**Hand-over after the visit to a wholesaler for aerial, satellite and CCTV fitters**

They want a hand-held compression crimping tool that fixes F, BNC and RCA compression connectors to coaxial cable in one stroke. Their fitters now carry two tools and lose bits of both.

**What it has to take**
- Cable: RG59 (6.1 mm jacket) and RG6 (6.9 mm), 1.02 mm centre conductor.
- Connector bodies up to 13 mm across at the cable end.
- F: 3/8-32 UNEF nut, 8.7 mm bore; finished length 17 to 24 mm, from the seat inside the nut to the cable end.
- BNC (14.5 mm coupling nut) and RCA (3.2 mm pin): finished length 29 to 36 mm.
- Every connector shortens by up to 7 mm.

**Force**
- Up to 1.5 kN, mostly as the sleeve goes home. They want no more than 200 N from the hand, wherever the peak comes.
- Fitters will put 200 N on a jammed connector. That must not damage the tool.

**Use**
- About 50 connectors on a busy day, 20,000 in a life, on damp and gritty sites.
- Closed, it fits a pouch pocket 170 x 70 x 35 mm, and stays closed there. Under 300 g.
- Length is set by hand, without tools, and the setting survives the pouch.
- Nothing loose to lose.

**Business**
- 30,000 a year. A middle-priced trade tool: it should look and feel sound, but cost counts.
- We have machining, presswork, moulding and assembly in house, and regular suppliers of forgings, castings, sintered parts, extrusions, springs, wire goods, heat treatment, plating, painting and standard hardware.

---

Positions run from the handle's pivot toward the cable end; heights are from the frame's underside.

**1. Three load cases**
- Work: 1.5 kN along the connector.
- Jam: 200 N on the handle with the connector solid.
- Pouch: knocks and shaking, no force on the connector.

I take the hand's pull 125 mm from the pivot, near the free end of the grip. A hand nearer the pivot needs more in proportion.

**2. A crank, because the peak comes late**
A pinion and rack would give a constant ratio. For 7 mm in 32° of handle it needs a 12.5 mm pitch radius, so 1.5 kN always takes 150 N. That meets the effort target everywhere. It also needs hard teeth and a separate length adjuster, and is no easier at the end, where most of the force comes.

I choose a lever, a link and a sliding plunger. The link pin sits 20 mm from the pivot. At closure the plunger's effective arm is 6.7 to 8.1 mm, depending on the setting, so 1.5 kN takes 81 to 98 N. The stroke is 7.9 to 9.0 mm. At 17 mm from the pivot it would fall to 6.5 mm at the longest link. The price is a hard start, reported in the check.

The jam load follows: 200 × 125 / 6.74 = 3.7 kN at the longest link, 3.4 kN at the middle setting.

**3. The link is also the length adjuster**
It is a turnbuckle: two sintered steel forks on a screw with M6 x 0.75 threads, right-handed above and left-handed below. One turn changes the link by 1.5 mm, and 5.9 turns give 8.9 mm. Neither fork can spin, and a 14.5 mm knurled wheel is reached from the side.

The fine thread, with a lead angle of about 2.5°, does not turn under load. A compression spring behind the wheel adds friction against shaking, with an estimated 6 to 16 N. A clip on the screw stops it at the longest setting, and its hub at the shortest.

**4. Twelve millimetres between connector families**
One adjuster for 17 to 36 mm needs 19 mm of range, nearly 13 turns between an F and a long BNC. The F nut needs a tip inside it anyway. So a drop-in adapter shortens the gap by 12.15 mm. Its turned steel tip, 8.2 mm across, carries the force straight to the plunger; an ABS carrier only locates it.

With the adapter out, a 14.8 mm cradle in the plunger centres a BNC nut, and a 3.5 mm slot takes an RCA pin. Both open upward, so the plug drops in.

**5. Closing behind the connector**
A fixed plate with an open slot needs at least 6.9 mm of width for RG6, and nothing then holds the cable down. Two swinging jaws, 2.28 mm of hardened C45, have a 5.2 mm throat that spreads to 7.8 mm and closes over a 7.2 mm hole. A U-shaped strip spring under the frame shuts them.

The jaws do not carry the thrust on their rivets. A 4.76 mm C45 end wall stands 0.06 mm behind them. The rivet heads lie in recesses, 0.1 mm below the jaws' face. Each jaw has a recess 0.75 mm deep on both faces, so that one part serves either side; this leaves 2.28 − 2 × 0.75 = 0.78 mm of bearing on the rivet, which carries only the swing.

**6. Bringing the thrust back to the pivot**
The end wall has a tenon in the floor and a 3 mm spring pin through each ear. Jammed, each pin takes about 1.7 kN (3.7 × 10.55 / 11.55 / 2), against about 3.2 kN in single shear. The jaw spring covers the pins, so they cannot drift out.

The frame is a folded channel of 1.9 mm S355, 22.8 mm wide. Its weakest place is the neck where the floor begins: two walls 13 mm high. Jammed, bending of 34.7 N·m gives 322 MPa and the pull adds 75, about 400 MPa. As-rolled S355 yields at 355, so carbonitriding and quenching are needed for strength as well as for wear.

A zinc casting, at about 200 MPa, would need twice the thickness. That is 1.7 times the weight of a frame of about 105 g, and takes the tool past 300 g.

**7. Plunger, lever and nose**
- The plunger is die-cast zinc. The sloping link presses it down with up to 1.2 kN when jammed. Its foot is 0.05 mm off the floor and its pin 0.2 mm off the slot's edge, so the floor takes this.
- The lever is a 1.52 mm S355 channel with a soft TPE grip moulded round it and through three holes.
- A travel pin in curved slots stops the lever at both ends. A torsion spring on the pivot lifts it.
- The ABS nose closes the pivot end and stores the adapter.
- A wire latch lies in a groove across the grip. A 5° squeeze lowers the grip about 9.5 mm there and frees it.

**8. Making 30,000 a year**

| Pieces | Process | What it asks |
|---|---|---|
| Frame, lever | progressive die, carbonitride, tumble, chrome | one thickness, round bends, play in punched holes |
| End wall, jaws | blank, drill, counterbore the jaws, harden to 44 HRC; chrome or blacken | holes and recesses made before hardening |
| Jaw spring | stamp and form spring strip, blacken | easy bend radii |
| Forks | press, sinter, drill, tap, nickel | a nut one thread diameter long |
| Screw, adapter tip | turn from free-cutting bar, nickel | thread reliefs, chamfers |
| Pivot and pins | cold head, finish grooves or knurl, harden, blacken | plain steps |
| Jaw rivets | cold head in soft steel, set | a shoulder for the jaw to turn on |
| Plunger | die cast, drill, paint black | draft, a core from below |
| Nose, carrier, grip | injection mould | draft, slides |
| Latch, return spring | bend stainless wire | generous radii |
| Thread brake | coil, nickel | free length beyond the longest setting |

Bought: three slotted spring pins, four E-clips, one 2 mm rivet.

**9. Order of assembly**
1. Lay both jaws in the frame, set the end wall behind them, drive its two pins.
2. Rivet the jaws to the end wall and the jaw spring to the floor. Lay in the plunger.
3. Put the brake spring into the upper fork, run both forks on to the screw, fit the stop clip.
4. Pin the upper fork inside the lever, which already has its grip.
5. Lower the lever, add the return spring, push in the pivot.
6. Slide on the nose, which winds the spring, and drive its pin.
7. Fit the travel and plunger pins, then their clips and the pivot's.
8. Click on the adapter, spring in the latch, gauge the gaps.

**10. Check against the brief**
- F, 17 to 24 mm: met. The shut gap sets from 15.3 to 24.7 mm with pins centred; play and stretch at 1.5 kN add an estimated 0.65 mm, and both ends still hold.
- BNC and RCA, 29 to 36 mm: met, 27.5 to 36.9 mm on the same basis.
- Shortening of 7 mm: to be tested, as the stretch is only estimated: 7.9 mm at the worst setting, about 7.2 after stretch. The room this leaves for hooking an F nut on is too small: **missed**. A 17 mm connector with a 13 mm body needs √(24² + 6.5²) = 24.9 mm to swing in, and about 3 × sin 15° = 0.8 mm more as its seat tilts on the tip; the gap opens to 17 + 7.2 = 24.2 mm. The handle must swing wider than 32°, a longer reach for the hand; how far is to be worked out and tested.
- Cables: met; 6.9 mm passes the throat, spread to 7.8 mm, and lies in the 7.2 mm hole. The 1.02 mm conductor has a 3 mm bore in the tip. 13 mm bodies: met. RG59 can lie (7.2 − 6.1) / 2 = 0.55 mm off centre, which puts the body's edge 6.5 + 0.55 = 7.05 mm from the axis. Rivet heads standing on the jaws' face would begin at 6.57 mm, and the body would land on them. Sunk, they reach 2.18 mm from the end wall, and the jaws' face stays at 2.28 mm even when pressed against it.
- 200 N for 1.5 kN: **missed early in the stroke.** Fully open it takes 245 to 278 N before friction. On that basis it is met over the last 3.6 mm at every setting. The link pin must sit nearer the pivot and higher on the lever, with the travel pin moved out of the link's way, so that the arm stays below 200 × 125 / 1500 = 16.7 mm, less friction, all the way. This costs stroke, which a still wider swing must give back, and the end then takes more than 98 N.
- 200 N on a jam: to be tested, above all the neck's corner. The hardened frame's yield, still to be specified, must lie above the neck's 400 MPa by enough for the higher stress in its corner. A 400 N squeeze would double the stress and could bend the frame.
- 20,000 connectors: to be tested.
- Damp and grit: to be tested. Blackened pins and jaws need oil.
- Pocket: met, 155 mm long, 28.2 mm wide, under 64 mm high with the adapter stored.
- Closed in the pouch: met at rest by the latch. Against knocks on the grip: to be tested.
- Under 300 g: estimated 271 g, to be weighed.
- Set by hand: met, by the 14.5 mm wheel with the handle open. Holding the setting when shaken: to be tested.
- Nothing loose: **missed while the adapter is changed.** It clicks on to the plunger or into the nose, but comes right off in between. It needs a tether to the tool.
- Middle price: not costed, which must be done before release. Sound look and feel: for the wholesaler to judge on a sample.

Near the shortest link the upper nut holds only 4.5 mm of thread, not 6. Jammed there, the link's 3.3 kN shears it at about 3300 / (π × 5.5 × 4.5 / 2) = 85 MPa, and the forks' sintered grade must be chosen to stand that.

Open points, not yet in the model below; they hold up its release:
- places of the link pin and travel pin, and handle's swing
- the adapter's tether
- the hardened frame's yield and the forks' sintered grade

design.py (build123d, millimetres) builds the pieces and their assembly, and ends with product, the parts list, where each made piece names the folder of its shop programs. Its other words: bodies: what moves as one, the first standing still; joins: how the copies of a body hold; joints: a tree, each at 0 in the pose drawn; after: joints that move first; holds_by: the pair that keeps a setting, or hand, or load; stops: copies that meet at the end of a range; loops: pins that close a linkage; followers: pushed along until they touch; springs: their two ends; order: each copy with the way it comes from, and how far; show: about six seconds of the product at work; stands: false if it is held, hung or bolted down; comes_out: pulls right out; bends: pressed aside as the other moves; in_place: wound, tied or threaded where it sits; limbs: a latch, tab or flap that bends as part of its piece; yearly: how many are made in a year; spec: the ratings, loads, sizes and flows of such a product; tolerances: datums, sizes and fits that matter, by piece.

FILE: design.py
"""Lever compression tool for F, BNC and RCA coaxial connectors, shut and latched.

x runs from the pivot to the jaws; heights are taken from the frame's underside.
"""
from functools import cache
from math import asin, atan2, cos, degrees, hypot, radians, sin

from build123d import *


# Frame, carbonitrided and quenched like the lever. Outlines are corners (x, z, radius).
WIDTH, FRAME_T, FRAME_BEND = 22.8, 1.9, 1.55
HALF, INNER = WIDTH / 2, WIDTH / 2 - FRAME_T
PIVOT_Z, AXIS_Z, WALL_Z, EAR_Z = 28, 11.5, 16.5, 27.2
FLOOR_START, BEND_END, EAR_START, EAR_END, BEND_Z = 33, 123.4, 125.4, 132.6, FRAME_T + FRAME_BEND
CHEEK = [(FLOOR_START, 0, 0), (BEND_END, 0, 0), (BEND_END, 4.5, 0.95), (EAR_START, 4.5, 0.95), (EAR_START, BEND_Z, 0), (EAR_END, BEND_Z, 0),
         (EAR_END, 14, 40), (131, EAR_Z, 4.5), (116.3, EAR_Z, 4), (109, WALL_Z, 13), (27.6, WALL_Z, 5), (27, 38, 5), (-15, 34.6, 7.8),
         (9.6, 3.6, 17), (FLOOR_START, BEND_Z, 1)]
EAR_FOOT = [(EAR_START, BEND_Z, 0), (EAR_START, 0.6, 1), (EAR_END, 0.6, 2), (EAR_END, BEND_Z, 0)]  # stays flat, behind the bend's relief
FLOOR_END, FLOOR_TAB_W = 131, 13.2  # the floor runs on between the ears
SLOT_START, SLOT_END = 54.2, 72.9
WINDOW_X, WINDOW_Z, WINDOW_D = 121.5, 20.8, 8.4
LATCH_AT, LATCH_HOLE = (113.8, 16), 2
NOSE_PIN_AT, NOSE_PIN_D, NOSE_PIN_L = (13.5, 10.5), 3, 24
PLAY = 0.2  # of a pin in a punched hole, and on each side of what runs between the walls
FIT = 0.1  # of a pin in a drilled hole

# Lever and grip, along and above the pivot
LEVER_TILT, OPEN, SQUEEZE = 6, 27, 5
LEVER_W, LEVER_T, LEVER_BEND, BACK = 18.6, 1.52, 2.5, 9.8
LEVER_START, LEVER_END, EYE_R = 5, 124, 4.8
LEVER_TIP, LEVER_TAB_W = 132, 10  # the back runs on into the tail of the grip
LEVER_SIDE = [(LEVER_START, BACK, 0), (LEVER_START, EYE_R, 2), (-EYE_R, EYE_R, 4.7), (-EYE_R, -3, 4.7), (12, -10.7, 5),
              (24.5, -10, 5), (43.6, 3, 27), (60, -5.3, 1.5), (78, -0.6, 40), (LEVER_END, 3, 1), (LEVER_END, BACK, 0)]
KEYS, KEY_D = (60, 88, 116), 4  # holes in the back, which the grip is moulded through
PIVOT_D, PIVOT_HEAD, PIVOT_CLIP = 4.5, (5.5, 1), (3.2, 7, 0.6)  # hard all through
TRAVEL_AT, TRAVEL_D, TRAVEL_HEAD, TRAVEL_CLIP = (13.3, -6.2), 3, (5, 1), (2.3, 6, 0.6)
LINK_PIN_AT, LINK_PIN_D, LINK_PIN_L = (20, 0), 5, 18.4
PIN_KNURL_D, PIN_KNURLS, PIN_KNURL_DEPTH = 5.1, 20, 0.1  # the knurl bites in one leg of the upper link
PIN_KNURL_BAND = (0, 0.06)  # larger than any drilled eye, and smaller than the lever's hole
# Grip sections: place, half width, bottom, widest line, top, fullness of back and belly
GRIP = [(42, 11, -10.5, 2, 11.7, 4.2, 5), (55.5, 11, -7.8, 2, 12, 3.9, 5), (69, 11, -4.8, 2, 12.2, 3.6, 5), (82.5, 11, -2.6, 2.5, 11.8, 3.6, 5),
        (96, 11, -1.7, 3, 11.8, 3.4, 5), (109.5, 10.8, -0.5, 4, 13.5, 2.5, 5), (123, 10.7, 0.7, 6, 16.9, 2.3, 4), (136.5, 6.5, 3.5, 9, 18, 2.2, 2.5)]
TAIL_R = 5
MOUTH = [(30, 20), (43.5, 20), (43.5, 10.8), (62.5, -6), (62.5, -20), (30, -20)]
GROOVE, GROOVE_ROOF = [(40, 12.6), (LEVER_END, 12.6), (140, 4.5)], 6.9  # under the grip: place, width; it leaves a lining in the lever
PROPS, PROP_D = (100, 128), 4  # where the mould holds the lever
LATCH_SEAT = 0.9  # radius of the groove that the latch lies in

# Return spring
SPRING_WIRE, SPRING_R, SPRING_PITCH, SPRING_COILS, SPRING_LEGS, SPRING_FREE = 1.4, 3.6, 1.5, 7, (14, 18), 65

# Nose
NOSE = [(36, 0, 0), (-19.4, 0, 6.5), (-19.6, 16, 25), (-6.3, 35.4, 8), (36, 35.4, 0)]
CROWN, POCKET_CROWN, NOSE_TAIL = 5.6, 4.5, 3.7
HOOD_R, DECK_SLOPE = 5.7, 28
POCKET = [(11, -2, 0), (-17.2, -2, 0), (-16.9, 15.3, 24), (-10.5, 24.6, 0.5), (-5.5, 21.5, 2), (0, 19.8, 2), (10.8, 14.2, 0.3)]
POCKET_FRONT, POCKET_FRONT_W = [(0, -3), (-20, -3), (-20, 22), (-7.9, 22), (-0.3, 12)], 18.9
DOCK_X, DOCK_Z = 5.9, 1.4  # the stored adapter's back, and the seat of its cap
DIMPLES = [((-3.4, 12.4), 5.5, 2.8), ((-6.7, 7), 3.5, 2)]

# Link: a turnbuckle with M6 x 0.75 threads, right-handed above and left-handed below
UPPER_W, UPPER_L, LOWER_W, LOWER_L = 15, 18.5, 11.6, 15
LINK_H, LINK_LEG, LINK_EYE, LINK_TIP, LINK_NUT = 13, 2, 5, 8, 6
UPPER_NUT = [(7, -1, 0), (7, 3.4, 0.4), (LINK_H / 2, 4, 0.4)]
BOSS_L = 2.2  # a boss for one diameter of thread
LOWER_NUT = [(4.5, -1, 0), (4.5, BOSS_L, 0.3), (7, BOSS_L + 0.4, 0.5), (7, 4.6, 0.4), (LINK_H / 2, 5.2, 0.4)]
LINK_HOLE_AT, LINK_HOLE_D = (3.7, 9.2), 2.2
BRAKE_D, BRAKE_WIRE, BRAKE_COILS, BRAKE_FREE = 10, 0.8, 2.5, 12.5  # a spring behind the wheel, whose friction keeps the setting
BRAKE_SEAT_D, BRAKE_SEAT = 10.5, 3
TICKS, TICK_STEP, TICK = 5, 1, 0.3  # the depth scale, read against the screw's tip
THREAD, PITCH, RELIEF_D, RELIEF_W = 6, 0.75, 4.8, 1.5
SCREW_START, SCREW_L, WHEEL_START, WHEEL_END, WHEEL_D = 5.1, 38.8, 17.5, 24.5, 14.5
HUB_START, HUB_D = 12.4, 8  # guides the spring, and meets the upper link at the shortest setting
BRAKE_L = SCREW_START + WHEEL_START - UPPER_L + BRAKE_SEAT
KNURLS, KNURL_DEPTH, CHAMFER = 44, 0.2, 0.5
SHORTEST, LONGEST = -960, 1170  # degrees of the wheel
STOP_CLIP, STOP_AT, STOP_GROOVE = (4, 9, 0.7), 1.2, 0.8  # an E-clip on the upper tip ends the longest setting

# Plunger, about its pin
PLUNGER_X, PLUNGER_PIN_D, PLUNGER_HEAD, PLUNGER_CLIP = 66.8, 4.5, (7, 1.2), (3.2, 7, 0.6)
FACE, FLANGE_T, FLANGE_W, FLANGE_TOP = 19, 2.2, 18.6, 5.4
TONGUE_W, TONGUE_R, NECK_W, CORE_W = 7.2, 3.9, 9.2, 3.4
HEEL_L, FOOT = 11, FRAME_T + 0.05 - AXIS_Z  # keeps the plunger level
CRADLE_W, CRADLE_L = 14.8, 3  # centres the 14.5 mm coupling nut of a BNC plug, or the adapter
PIN_SLOT_W, PIN_SLOT_L = 3.5, 11  # open upward, for the 3.2 mm pin of an RCA plug
RAIL_L, RAIL_TOP, LEDGE = 3.2, -0.5, -4.4  # two rails guide the plunger, and the adapter clicks under them
LEAD_IN = 0.8

# Adapter, about the middle of the plunger's face
CAP_START, CAP_END, CAP_W, CAP_UNDER, CAP_EDGE, CAP_TOP = -4.6, 6.4, 18, FLANGE_TOP, 8.4, 10
CARRIER_W, PLATE_T, GAP_W = CRADLE_W - 2 * PLAY, 3, FLANGE_T + PLAY
FINGER_ROOT, FINGER_END, BEAD = 1.9, 1, 0.7
TIP_L, TIP_D, TIP_HEAD_L, TIP_BORE, TIP_SINK = 12.15, 8.2, 2.5, 3, 4.6  # enters the 3/8-32 UNEF nut of an F connector, also tilted
TIP_SHANK, TIP_GROOVE, TIP_COLLAR, TIP_NECK = 7, (5.6, 1.1), (9, 2), 6

# Jaws and end wall, across the frame (y, z, radius)
JAW_X, JAW_T, JAW_PIVOT, JAW_SWING, CABLE_HOLE = 120.3, 2.28, (6, 5.1), 8, 7.2  # for RG59 and RG6 cable
THROAT, HORN, HORN_Z, HORN_SLOT = 5.2, HALF + 0.35, 16.2, 3.4  # the horn lifts the spring off the wall, below its vee
JAW = [(0.8, FRAME_T, 0.5), (9, FRAME_T + 0.3, 2.9), (9, 7.5, 4), (8, HORN_Z, 0.8), (HORN, HORN_Z + 0.2, 0.4), (HORN, HORN_Z + 1.8, 0.6), (6.3, 24, 1),
       (THROAT / 2, 15.6, 2), (THROAT / 2, AXIS_Z, 0), (0.3, AXIS_Z, 0), (0.3, 7, 2)]
WALL_X, WALL_T, WALL_TOP, OPENING, TENON_W = JAW_X + JAW_T / 2 + 0.06, 4.76, 19.5, 8.4, 8
WALL_PIN_Z, WALL_PIN_D, WALL_PIN_L = 12.5, 3, 6  # a pin through each ear, under the jaw spring, takes the thrust
RIVET_D, RIVET_SHOULDER, RIVET_HEAD, RIVET_TAIL = 2.5, 3.2, (4.4, 0.5), (3.6, 0.7)
JAW_SINK, JAW_FLOAT = (4.8, 0.75), 0.15  # keeps the rivet's head below the jaw's face; on both faces, as one jaw serves either side
STRIP_T, STRIP_W, PRONG_Z, PRONG_L, PRONG_ANGLE, PRONG_BEND, VEE_Z = 0.38, 8.2, 20, 2.4, 30, 1.6, 17.8
TAB_X, TAB_R, TAB_RIVET, TAB_RIVET_HEAD = -5.5, 4, 2, (3.5, 1.2)

# Latch
LATCH_WIRE, LATCH_HALF, LATCH_H, LATCH_BEND, LATCH_LEAN = 1.5, 13.2, 38, 2.25, 7
LATCH_SWING = 180 + LATCH_LEAN  # it hangs ahead of the jaw spring while the tool works
LATCH_END = 7  # half the gap between its ends
LATCH_FORE, LATCH_AFT = -40, 247.5  # it meets the grip, and the frame's underside

TRAVEL_CLIP_TURN = 70

LOW = (Align.CENTER, Align.CENTER, Align.MIN)
HIGH = (Align.CENTER, Align.CENTER, Align.MAX)


def polar(radius, angle):
    return Vector(radius * cos(radians(angle)), radius * sin(radians(angle)))


def outline(corners):
    """A face within corners (x, y, radius)."""
    with BuildSketch() as sketch:
        with BuildLine():
            FilletPolyline([c[:2] for c in corners], radius=[c[2] for c in corners], close=True)
        make_face()
    return sketch.sketch


def both_sides(half):
    return half + [(-x, y, r) for x, y, r in reversed(half)]


def channel(side, width, thickness, bend, web=0, way=1):
    """Sheet folded to a U along x, with its web at z = web and two legs of that side view."""
    with BuildPart() as folded:
        with BuildSketch(Plane.YZ):
            with Locations((0, web + way * 50)):
                RectangleRounded(width, 100, bend + thickness)
                RectangleRounded(width - 2 * thickness, 100 - 2 * thickness, bend, mode=Mode.SUBTRACT)
        extrude(amount=150, both=True)
        with BuildSketch(Plane.XZ):
            add(side)
        extrude(amount=width, both=True, mode=Mode.INTERSECT)
    return folded.part


def frame_holes():
    reach, angle = hypot(*TRAVEL_AT), degrees(atan2(TRAVEL_AT[1], TRAVEL_AT[0])) + LEVER_TILT
    with BuildSketch() as holes:
        with BuildLine(mode=Mode.PRIVATE):
            swing = CenterArc((0, PIVOT_Z), reach, angle - SQUEEZE + 0.3, SQUEEZE + OPEN - 0.6)
        SlotArc(swing, TRAVEL_D + PLAY)
        with Locations(((SLOT_START + SLOT_END) / 2, AXIS_Z)):
            SlotCenterToCenter(SLOT_END - SLOT_START, PLUNGER_PIN_D + 2 * PLAY)
        with Locations((JAW_X - FIT, (HORN_Z + WINDOW_Z) / 2)):
            SlotCenterToCenter(WINDOW_Z - HORN_Z, HORN_SLOT, rotation=90)
        for at, d in (((0, PIVOT_Z), PIVOT_D + PLAY), (NOSE_PIN_AT, NOSE_PIN_D), (LATCH_AT, LATCH_HOLE), ((WINDOW_X, WINDOW_Z), WINDOW_D),
                      ((WALL_X + WALL_T / 2, WALL_PIN_Z), WALL_PIN_D)):
            with Locations(at):
                Circle(d / 2)
    return holes.sketch


def floor_holes():
    with BuildSketch() as holes:
        with Locations((WALL_X + WALL_T / 2, 0)):
            RectangleRounded(WALL_T + FIT, TENON_W + 1, 0.5)
        with Locations((WINDOW_X + TAB_X, 0)):
            Circle((TAB_RIVET + PLAY) / 2)
    return holes.sketch


def make_frame():
    with BuildPart() as frame:
        add(channel(outline(CHEEK) - frame_holes(), WIDTH, FRAME_T, FRAME_BEND))
        with BuildSketch(Plane.XZ.offset(INNER), Plane.XZ.offset(-HALF)):
            add(outline(EAR_FOOT))
        extrude(amount=FRAME_T, dir=(0, -1, 0))
        with Locations((BEND_END, 0)):
            Box(FLOOR_END - BEND_END, FLOOR_TAB_W, FRAME_T, align=(Align.MIN, Align.CENTER, Align.MIN))
        extrude(floor_holes(), FRAME_T, mode=Mode.SUBTRACT)
    return frame.part


def end_wall_face():
    side, mouth = INNER - FIT, OPENING / 2
    half = [(TENON_W / 2, 0, 0.5), (TENON_W / 2, FRAME_T, 0), (side, FRAME_T, 2), (side, WALL_TOP, 1.5), (mouth, WALL_TOP, 2.5),
            (mouth, AXIS_Z - mouth, mouth - 0.1)]
    return outline(both_sides(half))


def make_end_wall():
    with BuildPart() as wall:
        extrude(end_wall_face(), WALL_T, dir=(0, 0, 1))
        with Locations(JAW_PIVOT, (-JAW_PIVOT[0], JAW_PIVOT[1])):
            Hole((RIVET_D + FIT) / 2)
        with Locations(Plane.YZ * Pos(WALL_PIN_Z, WALL_T / 2)):
            Hole(WALL_PIN_D / 2)
    return wall.part


def jaw_face():
    with BuildSketch() as face:
        add(outline(JAW))
        with Locations((0, AXIS_Z)):
            Circle(CABLE_HOLE / 2, mode=Mode.SUBTRACT)
        fillet(face.vertices().sort_by_distance((0, AXIS_Z)).filter_by(lambda v: abs(hypot(v.X, v.Y - AXIS_Z) - CABLE_HOLE / 2) < 0.01), 0.6)
    return face.sketch


def make_jaw():
    with BuildPart() as jaw:
        extrude(jaw_face(), JAW_T / 2, both=True)
        with Locations(JAW_PIVOT):
            Hole((RIVET_SHOULDER + FIT) / 2)
        with Locations(*((*JAW_PIVOT, way * JAW_T / 2) for way in (1, -1))):
            Cylinder(JAW_SINK[0] / 2, 2 * JAW_SINK[1], mode=Mode.SUBTRACT)
    return jaw.part


def rivet(steps, tail=None):
    """Steps (diameter, length) from the head's top down, with z = 0 under the head."""
    with BuildPart() as pin:
        z = steps[0][1]
        for d, length in steps + ([tail] if tail else []):
            with Locations((0, 0, z)):
                Cylinder(d / 2, length, align=HIGH)
            z -= length
        ends = pin.edges().filter_by(GeomType.CIRCLE).group_by(Axis.Z)
        fillet(ends[0] + ends[-1], 0.35)
    return pin.part


RIVET_STEPS = [RIVET_HEAD, (RIVET_SHOULDER, JAW_T - JAW_SINK[1] + JAW_FLOAT), (RIVET_D, WALL_T)]
LINK_PIN_STEPS = [(LINK_PIN_D, (LINK_PIN_L - UPPER_W) / 2), (PIN_KNURL_D, LINK_LEG), (LINK_PIN_D, (LINK_PIN_L + UPPER_W) / 2 - LINK_LEG)]


def clip_pin_steps(d, head, clip, end):
    return [head, (d, WIDTH + 2 * PLAY), (clip[0], clip[2] + 0.05), (d, end)]


PIVOT_STEPS = clip_pin_steps(PIVOT_D, PIVOT_HEAD, PIVOT_CLIP, 1)
TRAVEL_STEPS = clip_pin_steps(TRAVEL_D, TRAVEL_HEAD, TRAVEL_CLIP, 1)
PLUNGER_PIN_STEPS = clip_pin_steps(PLUNGER_PIN_D, PLUNGER_HEAD, PLUNGER_CLIP, 2)


def make_jaw_rivet():
    return rivet(RIVET_STEPS, RIVET_TAIL)


def make_pivot():
    return rivet(PIVOT_STEPS)


def make_spring_rivet():
    """Solid round-head rivet, as set."""
    grip, (d, high) = FRAME_T + STRIP_T, TAB_RIVET_HEAD
    with BuildPart() as pin:
        with BuildSketch(Plane.XZ):
            with BuildLine():
                TangentArc((0, high), (d / 2, 0), tangent=(1, 0))
                Polyline((d / 2, 0), (TAB_RIVET / 2, 0), (TAB_RIVET / 2, -grip), (d / 2, -grip))
                TangentArc((0, -grip - high), (d / 2, -grip), tangent=(1, 0))
                Line((0, high), (0, -grip - high))
            make_face()
        revolve()
    return pin.part


def make_travel_pin():
    return rivet(TRAVEL_STEPS)


def make_plunger_pin():
    return rivet(PLUNGER_PIN_STEPS)


def make_clip(groove, outside, thickness):
    """E-clip DIN 6799, open toward +x."""
    with BuildPart() as clip:
        with BuildSketch():
            Circle(outside / 2)
            Circle(groove / 2, mode=Mode.SUBTRACT)
            Polygon((0, -0.4 * groove), (outside / 2, -0.6 * groove), (outside / 2, 0.6 * groove), (0, 0.4 * groove), align=None, mode=Mode.SUBTRACT)
            with PolarLocations(0.6 * groove, 2, 115, 260):
                SlotOverall(0.7 * groove, 0.35 * groove, rotation=90, mode=Mode.SUBTRACT)
        extrude(amount=thickness)
    return clip.part


def make_link_pin():
    """Shorter than the lever is wide, so that it passes the cheeks."""
    with BuildPart() as pin:
        add(rivet(LINK_PIN_STEPS))
        with BuildSketch():
            with PolarLocations(PIN_KNURL_D / 2, PIN_KNURLS):
                RegularPolygon(PIN_KNURL_DEPTH, 4)
        extrude(amount=-LINK_LEG, mode=Mode.SUBTRACT)
    return pin.part


def make_brake():
    with BuildPart() as spring:
        Cylinder(BRAKE_D / 2, BRAKE_L, align=LOW)
        Hole(BRAKE_D / 2 - BRAKE_WIRE)
    return spring.part


def make_spring_pin(d, length):
    """Slotted spring pin ISO 8752."""
    with BuildPart() as pin:
        Cylinder(d / 2, length)
        chamfer(pin.edges().filter_by(GeomType.CIRCLE), 0.2)
        Hole(d / 2 - 0.6)
        Box(d, 0.3, length, align=(Align.MIN, Align.CENTER, Align.CENTER), mode=Mode.SUBTRACT)
    return pin.part


def fork(top):
    """The jaw spring's leg, with the root of its vee at the origin and its prongs ending at that height."""
    side = STRIP_W / 2
    half = [(side, -VEE_Z - 1, 0), (side, 1.5, 2), (side - 0.7, top, 0.25), (2.5, top, 0.25)]
    return outline(half + [(0, -0.8, 0.6)] + [(-x, z, r) for x, z, r in reversed(half)])


def make_jaw_spring():
    leg = HALF + STRIP_T / 2
    knee_r = PRONG_BEND + STRIP_T / 2
    with BuildPart() as spring:
        with BuildSketch(Plane.YZ):
            with BuildLine():
                base = FilletPolyline((0, -STRIP_T / 2), (leg, -STRIP_T / 2), (leg, PRONG_Z), radius=BEND_Z + STRIP_T / 2)
                knee = JernArc(base @ 1, (0, 1), knee_r, PRONG_ANGLE)
                prong = PolarLine(knee @ 1, PRONG_L, 90 + PRONG_ANGLE)
                mirror(about=Plane.YZ)
                offset(amount=STRIP_T / 2, kind=Kind.INTERSECTION)
            make_face()
        extrude(amount=STRIP_W / 2, both=True)
        with BuildSketch(Plane.XZ):
            with Locations((0, VEE_Z)):
                add(fork((prong @ 1).Y - VEE_Z))
        extrude(amount=WIDTH, both=True, mode=Mode.INTERSECT)
        with BuildSketch():
            with Locations((TAB_X / 2, 0)):
                SlotCenterToCenter(-TAB_X, 2 * TAB_R)
        extrude(amount=-STRIP_T)
        with Locations((TAB_X, 0)):
            Hole((TAB_RIVET + PLAY) / 2)
    return spring.part


def lever_holes():
    with BuildSketch() as holes:
        for at, d in (((0, 0), PIVOT_D + PLAY), (TRAVEL_AT, TRAVEL_D + PLAY), (LINK_PIN_AT, LINK_PIN_D + PLAY)):
            with Locations(at):
                Circle(d / 2)
    return holes.sketch


def key_holes():
    with BuildSketch() as holes:
        with Locations(*((x, 0) for x in KEYS)):
            Circle(KEY_D / 2)
    return holes.sketch


def make_lever():
    with BuildPart() as lever:
        add(channel(outline(LEVER_SIDE) - lever_holes(), LEVER_W, LEVER_T, LEVER_BEND, BACK, -1))
        with Locations((LEVER_END, 0, BACK)):
            Box(LEVER_TIP - LEVER_END, LEVER_TAB_W, LEVER_T, align=(Align.MIN, Align.CENTER, Align.MAX))
        extrude(key_holes(), BACK, mode=Mode.SUBTRACT)
    return lever.part

def grip_section(x, half, bottom, widest, top, back, belly):
    points = []
    for angle in range(-90, 270, 10):
        c, s = cos(radians(angle)), sin(radians(angle))
        high, n = (top - widest, back) if s > 0 else (widest - bottom, belly)
        r = (abs(c) ** n + abs(s) ** n) ** (-1 / n)
        points.append(Vector(x, half * r * c, widest + high * r * s))
    return Face(Wire([Edge.make_spline(points, periodic=True, parameters=list(range(len(points) + 1)))]))


def grip_mouth():
    with BuildPart() as mouth:
        with BuildSketch(Plane.XZ):
            Polygon(*reversed(MOUTH), align=None)
        extrude(amount=25, both=True)
    return mouth.part


@cache
def grip_body():
    with BuildPart() as body:
        loft([grip_section(*row) for row in GRIP])
        fillet(body.faces().sort_by(Axis.X)[-1].edges(), TAIL_R)
        add(grip_mouth(), mode=Mode.SUBTRACT)
        with Locations(LEVER.inverse() * LATCH * Pos(0, 0, LATCH_H - LATCH_HALF + LATCH_SEAT - LATCH_WIRE / 2) * Rot(0, 90, 0)):
            Torus(LATCH_HALF, LATCH_SEAT, major_angle=180, rotation=(0, 0, 90), align=None, mode=Mode.SUBTRACT)
    return body.part


def grip_groove():
    with BuildPart() as groove:
        for x, width in GROOVE:
            with BuildSketch(Plane.YZ.offset(x)):
                add(outline(both_sides([(width / 2 + 0.5, -20, 0), (width / 2, GROOVE_ROOF, 1.2)])))
        loft(ruled=True)
        with Locations(*((x, 0) for x in PROPS)):
            Cylinder(PROP_D / 2, BACK - LEVER_T, align=LOW)
    return groove.part


def make_grip():
    """Moulded round the lever."""
    with BuildPart() as grip:
        add(grip_body())
        for room in (grip_groove(), make_lever()):
            add(room, mode=Mode.SUBTRACT)
    return grip.part

def leg_angle(length, height):
    """How far a spring leg turns out to touch a face at that height from the pivot."""
    return degrees(asin((height - SPRING_WIRE / 2) / hypot(SPRING_R, length)) - atan2(SPRING_R, length))


UPPER_LEG = LEVER_TILT + leg_angle(SPRING_LEGS[0], BACK - LEVER_T)
LOWER_LEG = DECK_SLOPE + leg_angle(SPRING_LEGS[1], HOOD_R + 0.1)
SPRING_WRAP = 360 * SPRING_COILS + 180 - UPPER_LEG - LOWER_LEG
SPRING_L = SPRING_PITCH * SPRING_WRAP / 360


def spring_path():
    with BuildLine() as path:
        coil = Helix(SPRING_PITCH, SPRING_L, SPRING_R)
        Line(coil @ 0 - polar(SPRING_LEGS[0], 90), coil @ 0)
        Line(coil @ 1, coil @ 1 + polar(SPRING_LEGS[1], 90 + SPRING_WRAP))
    return path.wire()


def wire_form(path, d):
    with BuildPart() as wire:
        with BuildSketch(Plane(path @ 0, z_dir=path % 0)):
            Circle(d / 2)
        sweep(path=path)
    return wire.part


def make_return_spring():
    return wire_form(spring_path(), SPRING_WIRE)


def make_latch():
    with BuildLine(Plane.YZ) as path:
        FilletPolyline((LATCH_END, 0), (LATCH_HALF, 0), (LATCH_HALF, LATCH_H - LATCH_HALF), radius=LATCH_BEND)
        mirror(about=Plane.XZ)
        CenterArc((0, LATCH_H - LATCH_HALF), LATCH_HALF, 0, 180)
    return wire_form(path.wire(), LATCH_WIRE)


def crowned(corners, crown):
    """A side view lofted across the nose; its front falls back toward the flanks."""
    with BuildPart() as body:
        for angle in range(-84, 85, 21):
            back = crown * (1 - cos(radians(angle)))
            with BuildSketch(Plane.XZ.offset(HALF * sin(radians(angle)) / sin(radians(84)))):
                add(outline([(x + back * (x < -6), z + back * (18 - z) / 180, r) for x, z, r in corners]))
        loft()
    return body.part


@cache
def nose_pocket():
    """Stores the adapter upside down, with its cap standing out."""
    with BuildPart() as room:
        with BuildSketch(Plane.XY.offset(-3)):
            Rectangle(60, POCKET_FRONT_W)
        extrude(amount=30, taper=3)
        with BuildSketch(Plane.XZ):
            Polygon(*reversed(POCKET_FRONT), align=None)
        extrude(amount=HALF, both=True, mode=Mode.INTERSECT)
        with BuildSketch(Plane.XY.offset(-3)):
            Rectangle(60, CRADLE_W + 0.4)
        extrude(amount=30, taper=0.8)
        add(crowned(POCKET, POCKET_CROWN), mode=Mode.INTERSECT)
        with BuildSketch(Plane.XY.offset(-2)):
            with Locations((NOSE_PIN_AT[0] + 0.6, 0)):
                RectangleRounded(3, CRADLE_W, 1)
        extrude(amount=9, taper=1)
    return room.part


@cache
def nose_body():
    hood = Vector(0, PIVOT_Z)
    deck = hood + polar(HOOD_R, -90 - DECK_SLOPE)
    with BuildPart() as nose:
        add(crowned(NOSE, CROWN))
        with BuildSketch(Plane.XZ):  # room for the lever and its spring
            step = deck + polar(22.7, -DECK_SLOPE)
            add(outline([(-0.4, 40, 0), (-0.4, PIVOT_Z, 0), (deck.X, deck.Y, 0), (step.X, step.Y, 3), (step.X, NOSE_TAIL, 1.5),
                         (FLOOR_START - 0.2, NOSE_TAIL, 0), (FLOOR_START - 0.2, -3, 0), (40, -3, 0), (40, 40, 0)]))
            with Locations(hood):
                Circle(HOOD_R)
        extrude(amount=12, both=True, taper=-1, mode=Mode.SUBTRACT)
        for side in (1, -1):
            with BuildSketch(Plane.XZ.offset(side * (INNER - PLAY))):
                add(outline(CHEEK))
                offset(amount=PLAY)
            extrude(amount=side * 3, mode=Mode.SUBTRACT)
            with BuildSketch(Plane.XZ.offset(side * HALF)):
                for at, long, short in DIMPLES:
                    with Locations(at):
                        Ellipse(long, short, rotation=-50)
            extrude(amount=0.3, both=True, mode=Mode.SUBTRACT)
            with BuildSketch(Plane.XZ.offset(side * CARRIER_W / 2)):
                with Locations((DOCK_X - (CAP_START + CAP_END) / 2, 0)):  # the cap's seat, with a nib for its notch
                    Rectangle(CAP_END - CAP_START + 2 * PLAY, 2 * DOCK_Z)
                with Locations((DOCK_X - PLATE_T / 2, 0)):
                    Rectangle(PLATE_T - 2 * PLAY, 2 * DOCK_Z, mode=Mode.SUBTRACT)
                with Locations((DOCK_X - (CAP_START - GAP_W) / 2, DOCK_Z + CAP_UNDER - LEDGE)):  # a window that its bead clicks into
                    Rectangle(-CAP_START - GAP_W + 2 * PLAY, 2.4, align=(Align.CENTER, Align.MIN))
            extrude(amount=side * 5, taper=-1, mode=Mode.SUBTRACT)
        with BuildSketch(Plane.XZ):
            with Locations(NOSE_PIN_AT):
                Circle(NOSE_PIN_D / 2 + 0.05)
        extrude(amount=HALF, both=True, taper=-0.6, mode=Mode.SUBTRACT)
    return nose.part


def make_nose():
    with BuildPart() as nose:
        add(nose_body())
        add(nose_pocket(), mode=Mode.SUBTRACT)
    return nose.part


def link_plan(width, length, seat):
    slot = width / 2 - LINK_LEG
    return outline(both_sides([(width / 2, 0, 2), (width / 2, length + LINK_EYE, 0.5), (slot, length + LINK_EYE, 0.5), (slot, seat + LINK_NUT, 0.6)]))


def link_blank(width, length, nut, seat=0, ticks=0):
    """A fork along z, from the face of its nut."""
    end = length + LINK_EYE
    with BuildPart() as blank:
        with BuildSketch(Plane.YZ):
            add(link_plan(width, length, seat))
        extrude(amount=LINK_H, both=True)
        with BuildSketch(Plane.XZ):
            add(outline(both_sides(nut + [(LINK_H / 2, length + 0.5, 4), (LINK_TIP / 2, end - 0.3, 0), (LINK_TIP / 2, end + 1, 0)])))
            for k in range(ticks):
                with Locations((LINK_H / 2, LINK_NUT + (k + 0.5) * TICK_STEP)):
                    RegularPolygon(TICK, 4, mode=Mode.SUBTRACT)
        extrude(amount=width, both=True, mode=Mode.INTERSECT)
    return blank.part


def make_upper_link():
    with BuildPart() as link:
        add(link_blank(UPPER_W, UPPER_L, UPPER_NUT, seat=BRAKE_SEAT))
        with Locations(Plane.XZ * Pos(0, UPPER_L)):
            Hole(LINK_PIN_D / 2)
        Hole(THREAD / 2)
        Cylinder(BRAKE_SEAT_D / 2, BRAKE_SEAT, align=LOW, mode=Mode.SUBTRACT)
    return link.part


def make_lower_link():
    with BuildPart() as link:
        add(link_blank(LOWER_W, LOWER_L, LOWER_NUT, ticks=TICKS))
        for at, d in (((0, LOWER_L), PLUNGER_PIN_D + FIT), (LINK_HOLE_AT, LINK_HOLE_D)):
            with Locations(Plane.XZ * Pos(at)):
                Hole(d / 2)
        Hole(THREAD / 2)
    return link.part


def make_adjusting_screw():
    with BuildPart() as screw:
        for d, start, end in ((THREAD, 0, HUB_START - RELIEF_W), (RELIEF_D, HUB_START - RELIEF_W, WHEEL_END + RELIEF_W), (HUB_D, HUB_START, WHEEL_START),
                              (WHEEL_D, WHEEL_START, WHEEL_END), (THREAD, WHEEL_END + RELIEF_W, SCREW_L)):
            with Locations((0, 0, start)):
                Cylinder(d / 2, end - start, align=LOW)
        circles = screw.edges().filter_by(GeomType.CIRCLE)
        ends = circles.group_by(Axis.Z)
        chamfer(ends[0] + ends[-1] + circles.group_by(SortBy.RADIUS)[-1], CHAMFER)
        with BuildSketch(Plane.XY.offset(STOP_AT)):
            Circle(THREAD)
            Circle(STOP_CLIP[0] / 2, mode=Mode.SUBTRACT)
        extrude(amount=STOP_GROOVE, mode=Mode.SUBTRACT)
        with BuildSketch(Plane.XY.offset(WHEEL_START)):
            with PolarLocations(WHEEL_D / 2, KNURLS):
                RegularPolygon(KNURL_DEPTH, 4)
        extrude(amount=WHEEL_END - WHEEL_START, mode=Mode.SUBTRACT)
    return screw.part


def trough(x, width):
    """A room about the plunger's axis that is open upward, from x toward the jaws."""
    with BuildPart() as room:
        with BuildSketch(Plane((x, 0, 0), x_dir=(0, 1, 0), z_dir=(1, 0, 0.01))):
            add(outline(both_sides([(width / 2 - width / 100, -width / 2, width / 2 - 0.2), (width / 2 + 0.15, FLANGE_TOP + 2, 0)])))
        extrude(amount=FACE + CRADLE_L + 2 - x, dir=(1, 0, 0))
    return room.part


def plunger_body():
    """Drafted both ways from the rails' ledge."""
    back, neck, side = FACE - FLANGE_T, FACE - PIN_SLOT_L, FLANGE_W / 2
    plan = [(TONGUE_W / 2, -HEEL_L, 1.5), (TONGUE_W / 2, neck - 0.6, 1), (NECK_W / 2, neck + 0.4, 1), (NECK_W / 2, back, 0.5), (side, back, 0),
            (side, FACE + CRADLE_L, 0.6)]
    profile = [(-HEEL_L - 1, FOOT, 0), (2 * FACE, FOOT, 0), (2 * FACE, FLANGE_TOP, 0), (back + LEAD_IN, FLANGE_TOP, 0), (back - LEAD_IN, TONGUE_R, 1),
               (0.1 - TONGUE_R, TONGUE_R, TONGUE_R - 0.1), (-0.1 - TONGUE_R, LEDGE, 0), (-HEEL_L - 1, LEDGE, 0)]
    rail = [(CRADLE_W / 2, LEDGE, 0), (side, LEDGE, 0), (side - 0.07, RAIL_TOP, 0), (CRADLE_W / 2 + LEAD_IN, RAIL_TOP, 0),
            (CRADLE_W / 2 + 0.05, RAIL_TOP - 1.2, 0)]
    with BuildPart() as body:
        for way in (1, -1):
            with BuildSketch(Plane((0, 0, LEDGE), x_dir=(0, -way, 0), z_dir=(0, 0, way))):
                add(outline(both_sides(plan)))
            extrude(amount=11, taper=1)
        with BuildSketch(Plane.XZ):
            add(outline(profile))
        extrude(amount=FLANGE_W, both=True, mode=Mode.INTERSECT)
        with BuildSketch(Plane.YZ.offset(back - RAIL_L)):
            add(outline(rail))
            mirror(about=Plane.YZ)
        extrude(amount=RAIL_L + 1, dir=(1, 0, 0))
        with BuildSketch(Plane.YZ):  # clears the frame's bends
            with Locations((INNER, FOOT), (-INNER, FOOT)):
                RegularPolygon(FRAME_BEND, 4)
        extrude(amount=2 * FACE, mode=Mode.SUBTRACT)
        with BuildSketch(Plane.XY.offset(FOOT)):
            with Locations(((back - TONGUE_R) / 2, 0)):
                SlotOverall(back + TONGUE_R - 2, CORE_W)
        extrude(amount=LEDGE - FOOT, taper=2.5, mode=Mode.SUBTRACT)
        fillet(body.edges(Select.LAST).group_by(Axis.Z)[-1], 0.6)
    return body.part


def plunger_troughs():
    return trough(FACE, CRADLE_W) + trough(FACE - PIN_SLOT_L, PIN_SLOT_W)


def make_plunger():
    with BuildPart() as plunger:
        add(plunger_body())
        add(plunger_troughs(), mode=Mode.SUBTRACT)
        with Locations(Plane.XZ):
            Hole((PLUNGER_PIN_D + FIT) / 2)
    return plunger.part


def carrier_gap():
    """The groove that slides over the plunger's flange, with its lead-ins, and the notches that locate the cap in the nose."""
    foot, mouth = -CARRIER_W / 2, GAP_W / 2 + 0.12
    with BuildPart() as gap:
        with BuildSketch(Plane.XZ):
            with Locations((-GAP_W / 2, 0)):
                add(outline(both_sides([(mouth + LEAD_IN, foot - 0.1, 0), (mouth, foot + 1.2, 0), (GAP_W / 2, CAP_UNDER, 0)])))
        extrude(amount=CAP_W, both=True)
        with Locations(*((PLATE_T / 2, side * (CARRIER_W / 2 + 2), CAP_UNDER) for side in (1, -1))):
            Box(PLATE_T, 4, DOCK_Z + FIT, align=LOW)
    return gap.part


def make_adapter_carrier():
    side, crest, catch = CARRIER_W / 2, CRADLE_W / 2 + BEAD, LEDGE - BEAD - FIT
    finger = [(side - FINGER_ROOT, CAP_UNDER), (side - PLAY - FINGER_END, -side), (side - PLAY, -side), (crest, catch - 0.25), (crest, catch),
              (side, catch + crest - side), (side, CAP_UNDER)]
    with BuildPart() as carrier:
        with BuildSketch(Plane.XY.offset(CAP_UNDER)):
            with Locations(((CAP_START + CAP_END) / 2, 0)):
                RectangleRounded(CAP_END - CAP_START, CAP_W, 0.8)
        extrude(amount=CAP_TOP - CAP_UNDER + 1, taper=1.5)
        with BuildSketch(Plane.YZ):
            with BuildLine():
                arch = ThreePointArc((-CAP_W / 2, CAP_EDGE), (0, CAP_TOP), (CAP_W / 2, CAP_EDGE))
                Polyline(arch @ 1, (CAP_W / 2, 0), (-CAP_W / 2, 0), arch @ 0)
            make_face()
        extrude(amount=10, both=True, mode=Mode.INTERSECT)
        fillet(carrier.faces().sort_by(Axis.Z)[-1].edges(), 0.5)
        with BuildSketch(Plane.XY.offset(CAP_UNDER)):  # a plate that lies in the plunger's cradle
            with Locations((PLATE_T / 2, 0)):
                Rectangle(PLATE_T, CARRIER_W)
        extrude(amount=-CAP_UNDER - side, taper=0.6)
        fillet(carrier.edges().filter_by(Axis.X).group_by(Axis.Z)[0], side - 0.3)
        with BuildSketch(Plane.YZ.offset(CAP_START)):  # two fingers, whose beads click under the plunger's rails or into the nose
            Polygon(*finger, align=None)
            mirror(about=Plane.YZ)
        extrude(amount=-CAP_START - GAP_W, dir=(1, 0, 0))
        add(carrier_gap(), mode=Mode.SUBTRACT)
        with BuildSketch(Plane.YZ):  # moulded round the tip's grooved shank
            Circle(TIP_GROOVE[0] / 2)
        extrude(amount=PLATE_T, mode=Mode.SUBTRACT)
        add(make_adapter_tip(), rotation=(0, 90, 0), mode=Mode.SUBTRACT)
    return carrier.part


def make_adapter_tip():
    with BuildPart() as tip:
        for d, start, end in ((TIP_SHANK, 0, PLATE_T), (TIP_COLLAR[0], PLATE_T, PLATE_T + TIP_COLLAR[1]),
                              (TIP_NECK, PLATE_T + TIP_COLLAR[1], TIP_L - TIP_HEAD_L), (TIP_D, TIP_L - TIP_HEAD_L, TIP_L)):
            with Locations((0, 0, start)):
                Cylinder(d / 2, end - start, align=LOW)
        chamfer(tip.edges().group_by(Axis.Z)[-1], CHAMFER)
        with BuildSketch(Plane.XY.offset(PLATE_T / 2)):
            Circle(TIP_SHANK)
            Circle(TIP_GROOVE[0] / 2, mode=Mode.SUBTRACT)
        extrude(amount=TIP_GROOVE[1] / 2, both=True, mode=Mode.SUBTRACT)
        with Locations((0, 0, TIP_L)):
            CounterSinkHole(TIP_BORE / 2, TIP_SINK / 2, counter_sink_angle=90)
    return tip.part


def at(x, z, y=0):
    """A point of the tool, whose lowest part is the rivet of its jaw spring."""
    return Vector(x, y, z + STRIP_T + TAB_RIVET_HEAD[1])


def across(point, y):
    """A pin's place, its head toward the side that y lies on."""
    return Plane(point + Vector(0, y, 0), x_dir=(1, 0, 0), z_dir=(0, y, 0)).location


PIVOT, PLUNGER_PIN, FACE_AT = at(0, PIVOT_Z), at(PLUNGER_X, AXIS_Z), at(PLUNGER_X + FACE, AXIS_Z)
LEVER = Pos(PIVOT) * Rot(0, -LEVER_TILT, 0)
LINK_PIN, TRAVEL_PIN = ((LEVER * Pos(x, 0, z)).position for x, z in (LINK_PIN_AT, TRAVEL_AT))
ALONG = (PLUNGER_PIN - LINK_PIN).normalized()
UP = Vector(-ALONG.Z, 0, ALONG.X)
SPRING = across(PIVOT, -SPRING_L / 2) * Pos(0, 0, -SPRING_L) * Rot(0, 0, 90 + UPPER_LEG)
UPPER = Plane(LINK_PIN + ALONG * UPPER_L, UP, -ALONG).location
SCREW = Plane(LINK_PIN + ALONG * SCREW_START, UP, ALONG).location
BRAKE = Plane(LINK_PIN + ALONG * (UPPER_L - BRAKE_SEAT), UP, ALONG).location
LATCH = Pos(at(*LATCH_AT)) * Rot(0, -LATCH_LEAN, 0)
HEAD_Y, CLIP_Y = HALF + PLAY, -HALF - PLAY - 0.02

if __name__ == "__main__":
    jaw, jaw_rivet, wall_pin = make_jaw(), make_jaw_rivet(), make_spring_pin(WALL_PIN_D, WALL_PIN_L)
    assembly = Compound(children=[
        Pos(at(0, 0)) * make_frame(),  # Frame-1
        Pos(at(WALL_X, 0)) * Plane.YZ.location * make_end_wall(),  # End wall-1
        *[Pos(at(WALL_X + WALL_T / 2, WALL_PIN_Z, side * (HALF - WALL_PIN_L / 2))) * Rot(90, 0, 90) * wall_pin for side in (1, -1)],  # Wall pin
        *[Pos(at(JAW_X, 0)) * Rot(0, 0, turn) * Plane.YZ.location * jaw for turn in (0, 180)],  # Jaw
        *[Pos(at(WALL_X - RIVET_STEPS[1][1], JAW_PIVOT[1], side * JAW_PIVOT[0])) * Rot(0, -90, 0) * jaw_rivet for side in (1, -1)],  # Jaw rivet
        Pos(at(WINDOW_X, 0)) * make_jaw_spring(),  # Jaw spring-1
        Pos(at(WINDOW_X + TAB_X, FRAME_T)) * make_spring_rivet(),  # Spring rivet-1
        Pos(at(0, 0)) * make_nose(),  # Nose-1
        Pos(at(*NOSE_PIN_AT)) * Rot(90, 0, 0) * make_spring_pin(NOSE_PIN_D, NOSE_PIN_L),  # Nose pin-1
        LEVER * make_lever(),  # Lever-1
        LEVER * make_grip(),  # Grip-1
        across(PIVOT, -HEAD_Y) * make_pivot(),  # Pivot-1
        across(PIVOT, -CLIP_Y) * make_clip(*PIVOT_CLIP),  # Pivot clip-1
        SPRING * make_return_spring(),  # Return spring-1
        across(TRAVEL_PIN, HEAD_Y) * make_travel_pin(),  # Travel pin-1
        across(TRAVEL_PIN, CLIP_Y) * Rot(0, 0, TRAVEL_CLIP_TURN) * make_clip(*TRAVEL_CLIP),  # Travel clip-1
        across(LINK_PIN, -UPPER_W / 2) * make_link_pin(),  # Link pin-1
        UPPER * make_upper_link(),  # Upper link-1
        BRAKE * make_brake(),  # Thread brake-1
        SCREW * make_adjusting_screw(),  # Adjusting screw-1
        SCREW * Pos(0, 0, STOP_AT + 0.05) * make_clip(*STOP_CLIP),  # Stop clip-1
        Plane(PLUNGER_PIN - ALONG * LOWER_L, UP, ALONG).location * make_lower_link(),  # Lower link-1
        Pos(PLUNGER_PIN) * make_plunger(),  # Plunger-1
        across(PLUNGER_PIN, HEAD_Y) * make_plunger_pin(),  # Plunger pin-1
        across(PLUNGER_PIN, CLIP_Y) * make_clip(*PLUNGER_CLIP),  # Plunger clip-1
        Pos(FACE_AT) * make_adapter_carrier(),  # Adapter carrier-1
        Pos(FACE_AT) * Rot(0, 90, 0) * make_adapter_tip(),  # Adapter tip-1
        LATCH * make_latch(),  # Latch-1
    ])

CHROME, NICKEL, BLACK, RED = "chrome", "nickel", "blackened steel", "#e5343c plastic"


def made(folder, material, finish, **more):
    return {"folder": folder, "material": material, "finish": finish, **more}


def thread(male, start, end):
    return {"male": male, "d": THREAD, "pitch": PITCH, "from": [0, 0, start], "to": [0, 0, end]}


def hinge(name, on, moves, point, axis=(0, 1, 0), **more):
    return {"name": name, "type": "hinge", "on": on, "moves": moves, "at": point, "axis": axis, **more}


product = {
    "name": "Coaxial compression tool",
    "yearly": 30000,
    "stands": False,

    "pieces": {
        "Frame": made("frame", "structural steel S355", CHROME),  # S355MC, the cold-forming grade that takes its tight bends
        "End wall": made("end_wall", "steel C45", CHROME),
        "Wall pin": {"bought": "ISO 8752 slotted spring pin 3 x 6", "material": "spring steel", "finish": BLACK},
        "Jaw": made("jaw", "steel C45", BLACK),
        "Jaw rivet": made("jaw_rivet", "cold-heading steel C10C", BLACK, set=True),
        "Jaw spring": made("jaw_spring", "spring steel", BLACK, flexible=True),
        "Spring rivet": {"bought": "RIVET 2x2.28"},  # DIN 660 2 x 5, named by its grip as set
        "Nose": made("nose", "ABS", RED),
        "Nose pin": {"bought": "ISO 8752 slotted spring pin 3 x 24", "material": "spring steel", "finish": BLACK},
        "Lever": made("lever", "structural steel S355", CHROME),
        "Grip": made("grip", "TPE", RED),
        "Pivot": made("pivot", "bolt steel 23MnB4", BLACK),
        "Pivot clip": {"bought": "DIN6799 3.2", "finish": BLACK},
        "Return spring": made("return_spring", "stainless spring steel 301", "stainless steel", flexible=True),
        "Travel pin": made("travel_pin", "bolt steel 23MnB4", BLACK),
        "Travel clip": {"bought": "DIN6799 2.3", "finish": BLACK},
        "Link pin": made("link_pin", "bolt steel 23MnB4", BLACK),
        "Upper link": made("upper_link", "sintered steel", NICKEL, threads=[thread(False, BRAKE_SEAT, BRAKE_SEAT + LINK_NUT)]),
        "Thread brake": made("thread_brake", "spring steel", NICKEL),
        "Stop clip": {"bought": "DIN6799 4", "finish": BLACK},
        # The screw's second thread and the lower link's are left-handed, but listed without their hand
        "Adjusting screw": made("adjusting_screw", "free-cutting steel 11SMnPb30", NICKEL,
                                threads=[thread(True, 0, HUB_START - RELIEF_W), thread(True, WHEEL_END + RELIEF_W, SCREW_L)]),
        "Lower link": made("lower_link", "sintered steel", NICKEL, threads=[thread(False, 0, LINK_NUT)]),
        "Plunger": made("plunger", "zinc", "black paint"),
        "Plunger pin": made("plunger_pin", "bolt steel 23MnB4", BLACK),
        "Plunger clip": {"bought": "DIN6799 3.2", "finish": BLACK},
        "Adapter carrier": made("adapter_carrier", "ABS", RED),
        "Adapter tip": made("adapter_tip", "free-cutting steel 11SMnPb30", NICKEL),
        "Latch": made("latch", "stainless spring steel 301", "stainless steel"),
    },
    "bodies": {
        "frame": ["Frame-1"],
        "lever": ["Lever-1", "Grip-1", "Travel pin-1", "Travel clip-1"],
        "upper link": ["Upper link-1", "Link pin-1", "Thread brake-1"],
        "screw": ["Adjusting screw-1", "Stop clip-1"],
        "lower link": ["Lower link-1"],
        "plunger": ["Plunger-1", "Plunger pin-1", "Plunger clip-1"],
        "adapter": ["Adapter carrier-1", "Adapter tip-1"],
        "far jaw": ["Jaw-1"],
        "near jaw": ["Jaw-2"],
        "latch": ["Latch-1"],
    },
    "joins": [*([f"Wall pin-{k}", piece, "press"] for k in (1, 2) for piece in ("End wall-1", "Frame-1")),
              ["Jaw rivet-1", "End wall-1", "stake"], ["Jaw rivet-2", "End wall-1", "stake"],
              ["Link pin-1", "Upper link-1", "press"],
              ["Nose pin-1", "Frame-1", "press"], ["Grip-1", "Lever-1", "overmould"], ["Adapter carrier-1", "Adapter tip-1", "overmould"]],
    "joints": [
        hinge("lever", "frame", "lever", PIVOT, range=[-OPEN, SQUEEZE], after={"latch": LATCH_SWING}),
        hinge("link", "lever", "upper link", LINK_PIN),
        {"name": "depth", "type": "screw", "on": "upper link", "moves": "screw", "at": LINK_PIN, "axis": ALONG, "pitch": PITCH, "range": [SHORTEST, LONGEST],
         "after": {"latch": LATCH_SWING, "lever": -OPEN}, "holds_by": ["Thread brake-1", "Adjusting screw-1"]},
        {"name": "left thread", "type": "screw", "on": "screw", "moves": "lower link", "at": LINK_PIN, "axis": ALONG, "pitch": -PITCH},
        {"name": "plunger", "type": "slide", "on": "frame", "moves": "plunger", "at": PLUNGER_PIN, "axis": [1, 0, 0]},
        {"name": "adapter", "type": "slide", "on": "plunger", "moves": "adapter", "at": FACE_AT, "axis": [0, 0, 1], "range": [0, 13], "comes_out": True,
         "holds_by": ["Adapter carrier-1", "Plunger-1"]},
        hinge("far jaw", "frame", "far jaw", at(JAW_X, JAW_PIVOT[1], JAW_PIVOT[0]), (-1, 0, 0), range=[0, JAW_SWING], holds_by=["Jaw spring-1", "Jaw-1"]),
        hinge("near jaw", "frame", "near jaw", at(JAW_X, JAW_PIVOT[1], -JAW_PIVOT[0]), (1, 0, 0), range=[0, JAW_SWING], holds_by=["Jaw spring-1", "Jaw-2"]),
        hinge("latch", "frame", "latch", at(*LATCH_AT), range=[LATCH_FORE, LATCH_AFT], lifted=True, after={"lever": SQUEEZE}, holds_by=["Latch-1", "Grip-1"]),
    ],
    "loops": [{"between": ["lower link", "plunger"], "type": "ball", "at": at(PLUNGER_X, AXIS_Z, side * (LOWER_W - LINK_LEG) / 2)} for side in (1, -1)],
    "stops": [{"joint": "lever", "at": -OPEN, "between": ["Travel pin-1", "Frame-1"]},
              {"joint": "lever", "at": SQUEEZE, "between": ["Travel pin-1", "Frame-1"]},
              {"joint": "depth", "at": SHORTEST, "between": ["Adjusting screw-1", "Upper link-1"]},
              {"joint": "depth", "at": LONGEST, "between": ["Stop clip-1", "Upper link-1"]},
              {"joint": "latch", "at": LATCH_FORE, "between": ["Latch-1", "Grip-1"]},
              {"joint": "latch", "at": LATCH_AFT, "between": ["Latch-1", "Frame-1"]},
              *({"joint": joint, "at": end, "between": [jaw, "Frame-1"]}
                for joint, jaw in (("far jaw", "Jaw-1"), ("near jaw", "Jaw-2")) for end in (0, JAW_SWING))],
    "limbs": [{"name": name, "of": "Adapter carrier-1", "axis": [-side, 0, 0], "range": [0, 4.5],
               "at": FACE_AT + (CAP_START, side * (CARRIER_W - FINGER_ROOT) / 2, CAP_UNDER),
               "box": [[CAP_START - 1, side * CARRIER_W / 2 - 3, FOOT], [-GAP_W / 2, side * CARRIER_W / 2 + 3, CAP_UNDER - 0.1]]}
              for name, side in (("far finger", 1), ("near finger", -1))],
    "followers": [{"joint": name, "between": [name, "Plunger-1"], "toward": -1} for name in ("far finger", "near finger")],
    "springs": [{"copy": "Return spring-1", "from": ["lever", (SPRING * Pos(spring_path() @ 0)).position], "to": ["frame", (SPRING * Pos(spring_path() @ 1)).position]},
                {"copy": "Thread brake-1", "from": ["upper link", BRAKE.position], "to": ["screw", BRAKE.position + ALONG * BRAKE_L]}],
    "bends": [["Jaw spring-1", "Jaw-1"], ["Jaw spring-1", "Jaw-2"]],
    "order": [
        {"put": ["Frame-1"]},
        {"put": ["Jaw-1"], "path": [[0, -2.5, 0], [0, 0, 30]]},
        {"put": ["Jaw-2"], "path": [[0, 0, 2], [2.4, 0, 0], [0, 2.5, 0], [0, 0, 30]]},
        {"put": ["End wall-1"], "from": [0, 0, 1], "travel": 30},
        {"put": ["Wall pin-1"], "from": [0, 1, 0], "travel": 7},
        {"put": ["Wall pin-2"], "from": [0, -1, 0], "travel": 7},
        {"put": ["Jaw rivet-1", "Jaw rivet-2"], "path": [[-12, 0, 0], [0, 0, 30]]},
        {"put": ["Jaw spring-1"], "from": [0, 0, -1], "travel": 25},
        {"put": ["Spring rivet-1"], "from": [0, 0, -1], "travel": 6},
        {"put": ["Plunger-1"], "from": [0, 0, 1], "travel": 20},
        {"group": "link", "steps": [{"put": ["Upper link-1"]}, {"put": ["Thread brake-1"], "from": ALONG, "travel": 5},
                                    {"put": ["Adjusting screw-1"], "from": ALONG, "travel": 19}, {"put": ["Lower link-1"], "from": ALONG, "travel": 10},
                                    {"put": ["Stop clip-1"], "from": -UP, "travel": 12}]},
        {"group": "handle", "steps": [{"put": ["Lever-1"]}, {"put": ["Grip-1"], "from": LEVER.x_axis.direction, "travel": 90},  # moulded on
                                      {"put": ["@link"], "from": [0, 0, -1], "travel": 25}, {"put": ["Link pin-1"], "from": [0, -1, 0], "travel": 20}]},
        {"put": ["@handle"], "from": [0, 0, 1], "travel": 35},
        {"put": ["Return spring-1"], "from": [-1, 0, 0], "travel": 25},
        {"put": ["Pivot-1"], "from": [0, -1, 0], "travel": 27},
        {"put": ["Nose-1"], "from": [-1, 0, 0], "travel": 45},
        {"put": ["Nose pin-1"], "from": [0, -1, 0], "travel": 25},
        {"put": ["Travel pin-1", "Plunger pin-1"], "from": [0, 1, 0], "travel": 28},
        {"put": ["Travel clip-1"], "from": [-cos(radians(TRAVEL_CLIP_TURN)), 0, -sin(radians(TRAVEL_CLIP_TURN))], "travel": 6},
        {"put": ["Plunger clip-1", "Pivot clip-1"], "from": [-1, 0, 0], "travel": 7},
        {"group": "adapter", "steps": [{"put": ["Adapter tip-1"]}, {"put": ["Adapter carrier-1"], "from": [-1, 0, 0], "travel": 6}]},  # moulded on
        {"put": ["@adapter"], "path": [[0, 0, 12.7], [8, 0, 0], [0, -25, 0]]},
        {"put": ["Latch-1"], "in_place": "opened"},  # its legs are spread, and spring into their holes
    ],
    "tolerances": {"Link pin": {"features": [{"at": [0, 0, -LINK_LEG / 2], "d": PIN_KNURL_D, "size": PIN_KNURL_BAND}]}},
    "spec": {"size": [155, None, None],
             "work": [{"drive": "lever", "by": "hand", "out": "plunger", "travel": 8.2, "newtons": 1500}],
             "loads": [{"joint": "lever", "newtons": 200},  # which puts 3400 N on the jaws if the connector bottoms early
                       *({"on": f"Jaw-{k}", "newtons": 1700, "way": [1, 0, 0], "at": at(JAW_X, AXIS_Z, y)} for k, y in ((1, 4.5), (2, -4.5)))]},
    "show": [
        {"move": {"lever": SQUEEZE}, "seconds": 0.4},
        {"move": {"latch": LATCH_SWING}, "seconds": 0.7},
        {"move": {"lever": -OPEN}, "seconds": 0.8},
        {"move": {"lever": -OPEN, "depth": 360}, "seconds": 0.8},
        {"move": {"far jaw": JAW_SWING, "near jaw": JAW_SWING}, "seconds": 0.3},
        {"move": {"far jaw": 0, "near jaw": 0}, "seconds": 0.2},
        {"move": {"lever": SQUEEZE}, "seconds": 1.2},
        {"move": {"lever": -OPEN}, "seconds": 0.6},
        {"move": {"lever": SQUEEZE, "depth": 0}, "seconds": 0.7},
        {"move": {"latch": 0}, "seconds": 0.5},
        {"move": {"lever": 0}, "seconds": 0.3},
    ],
}
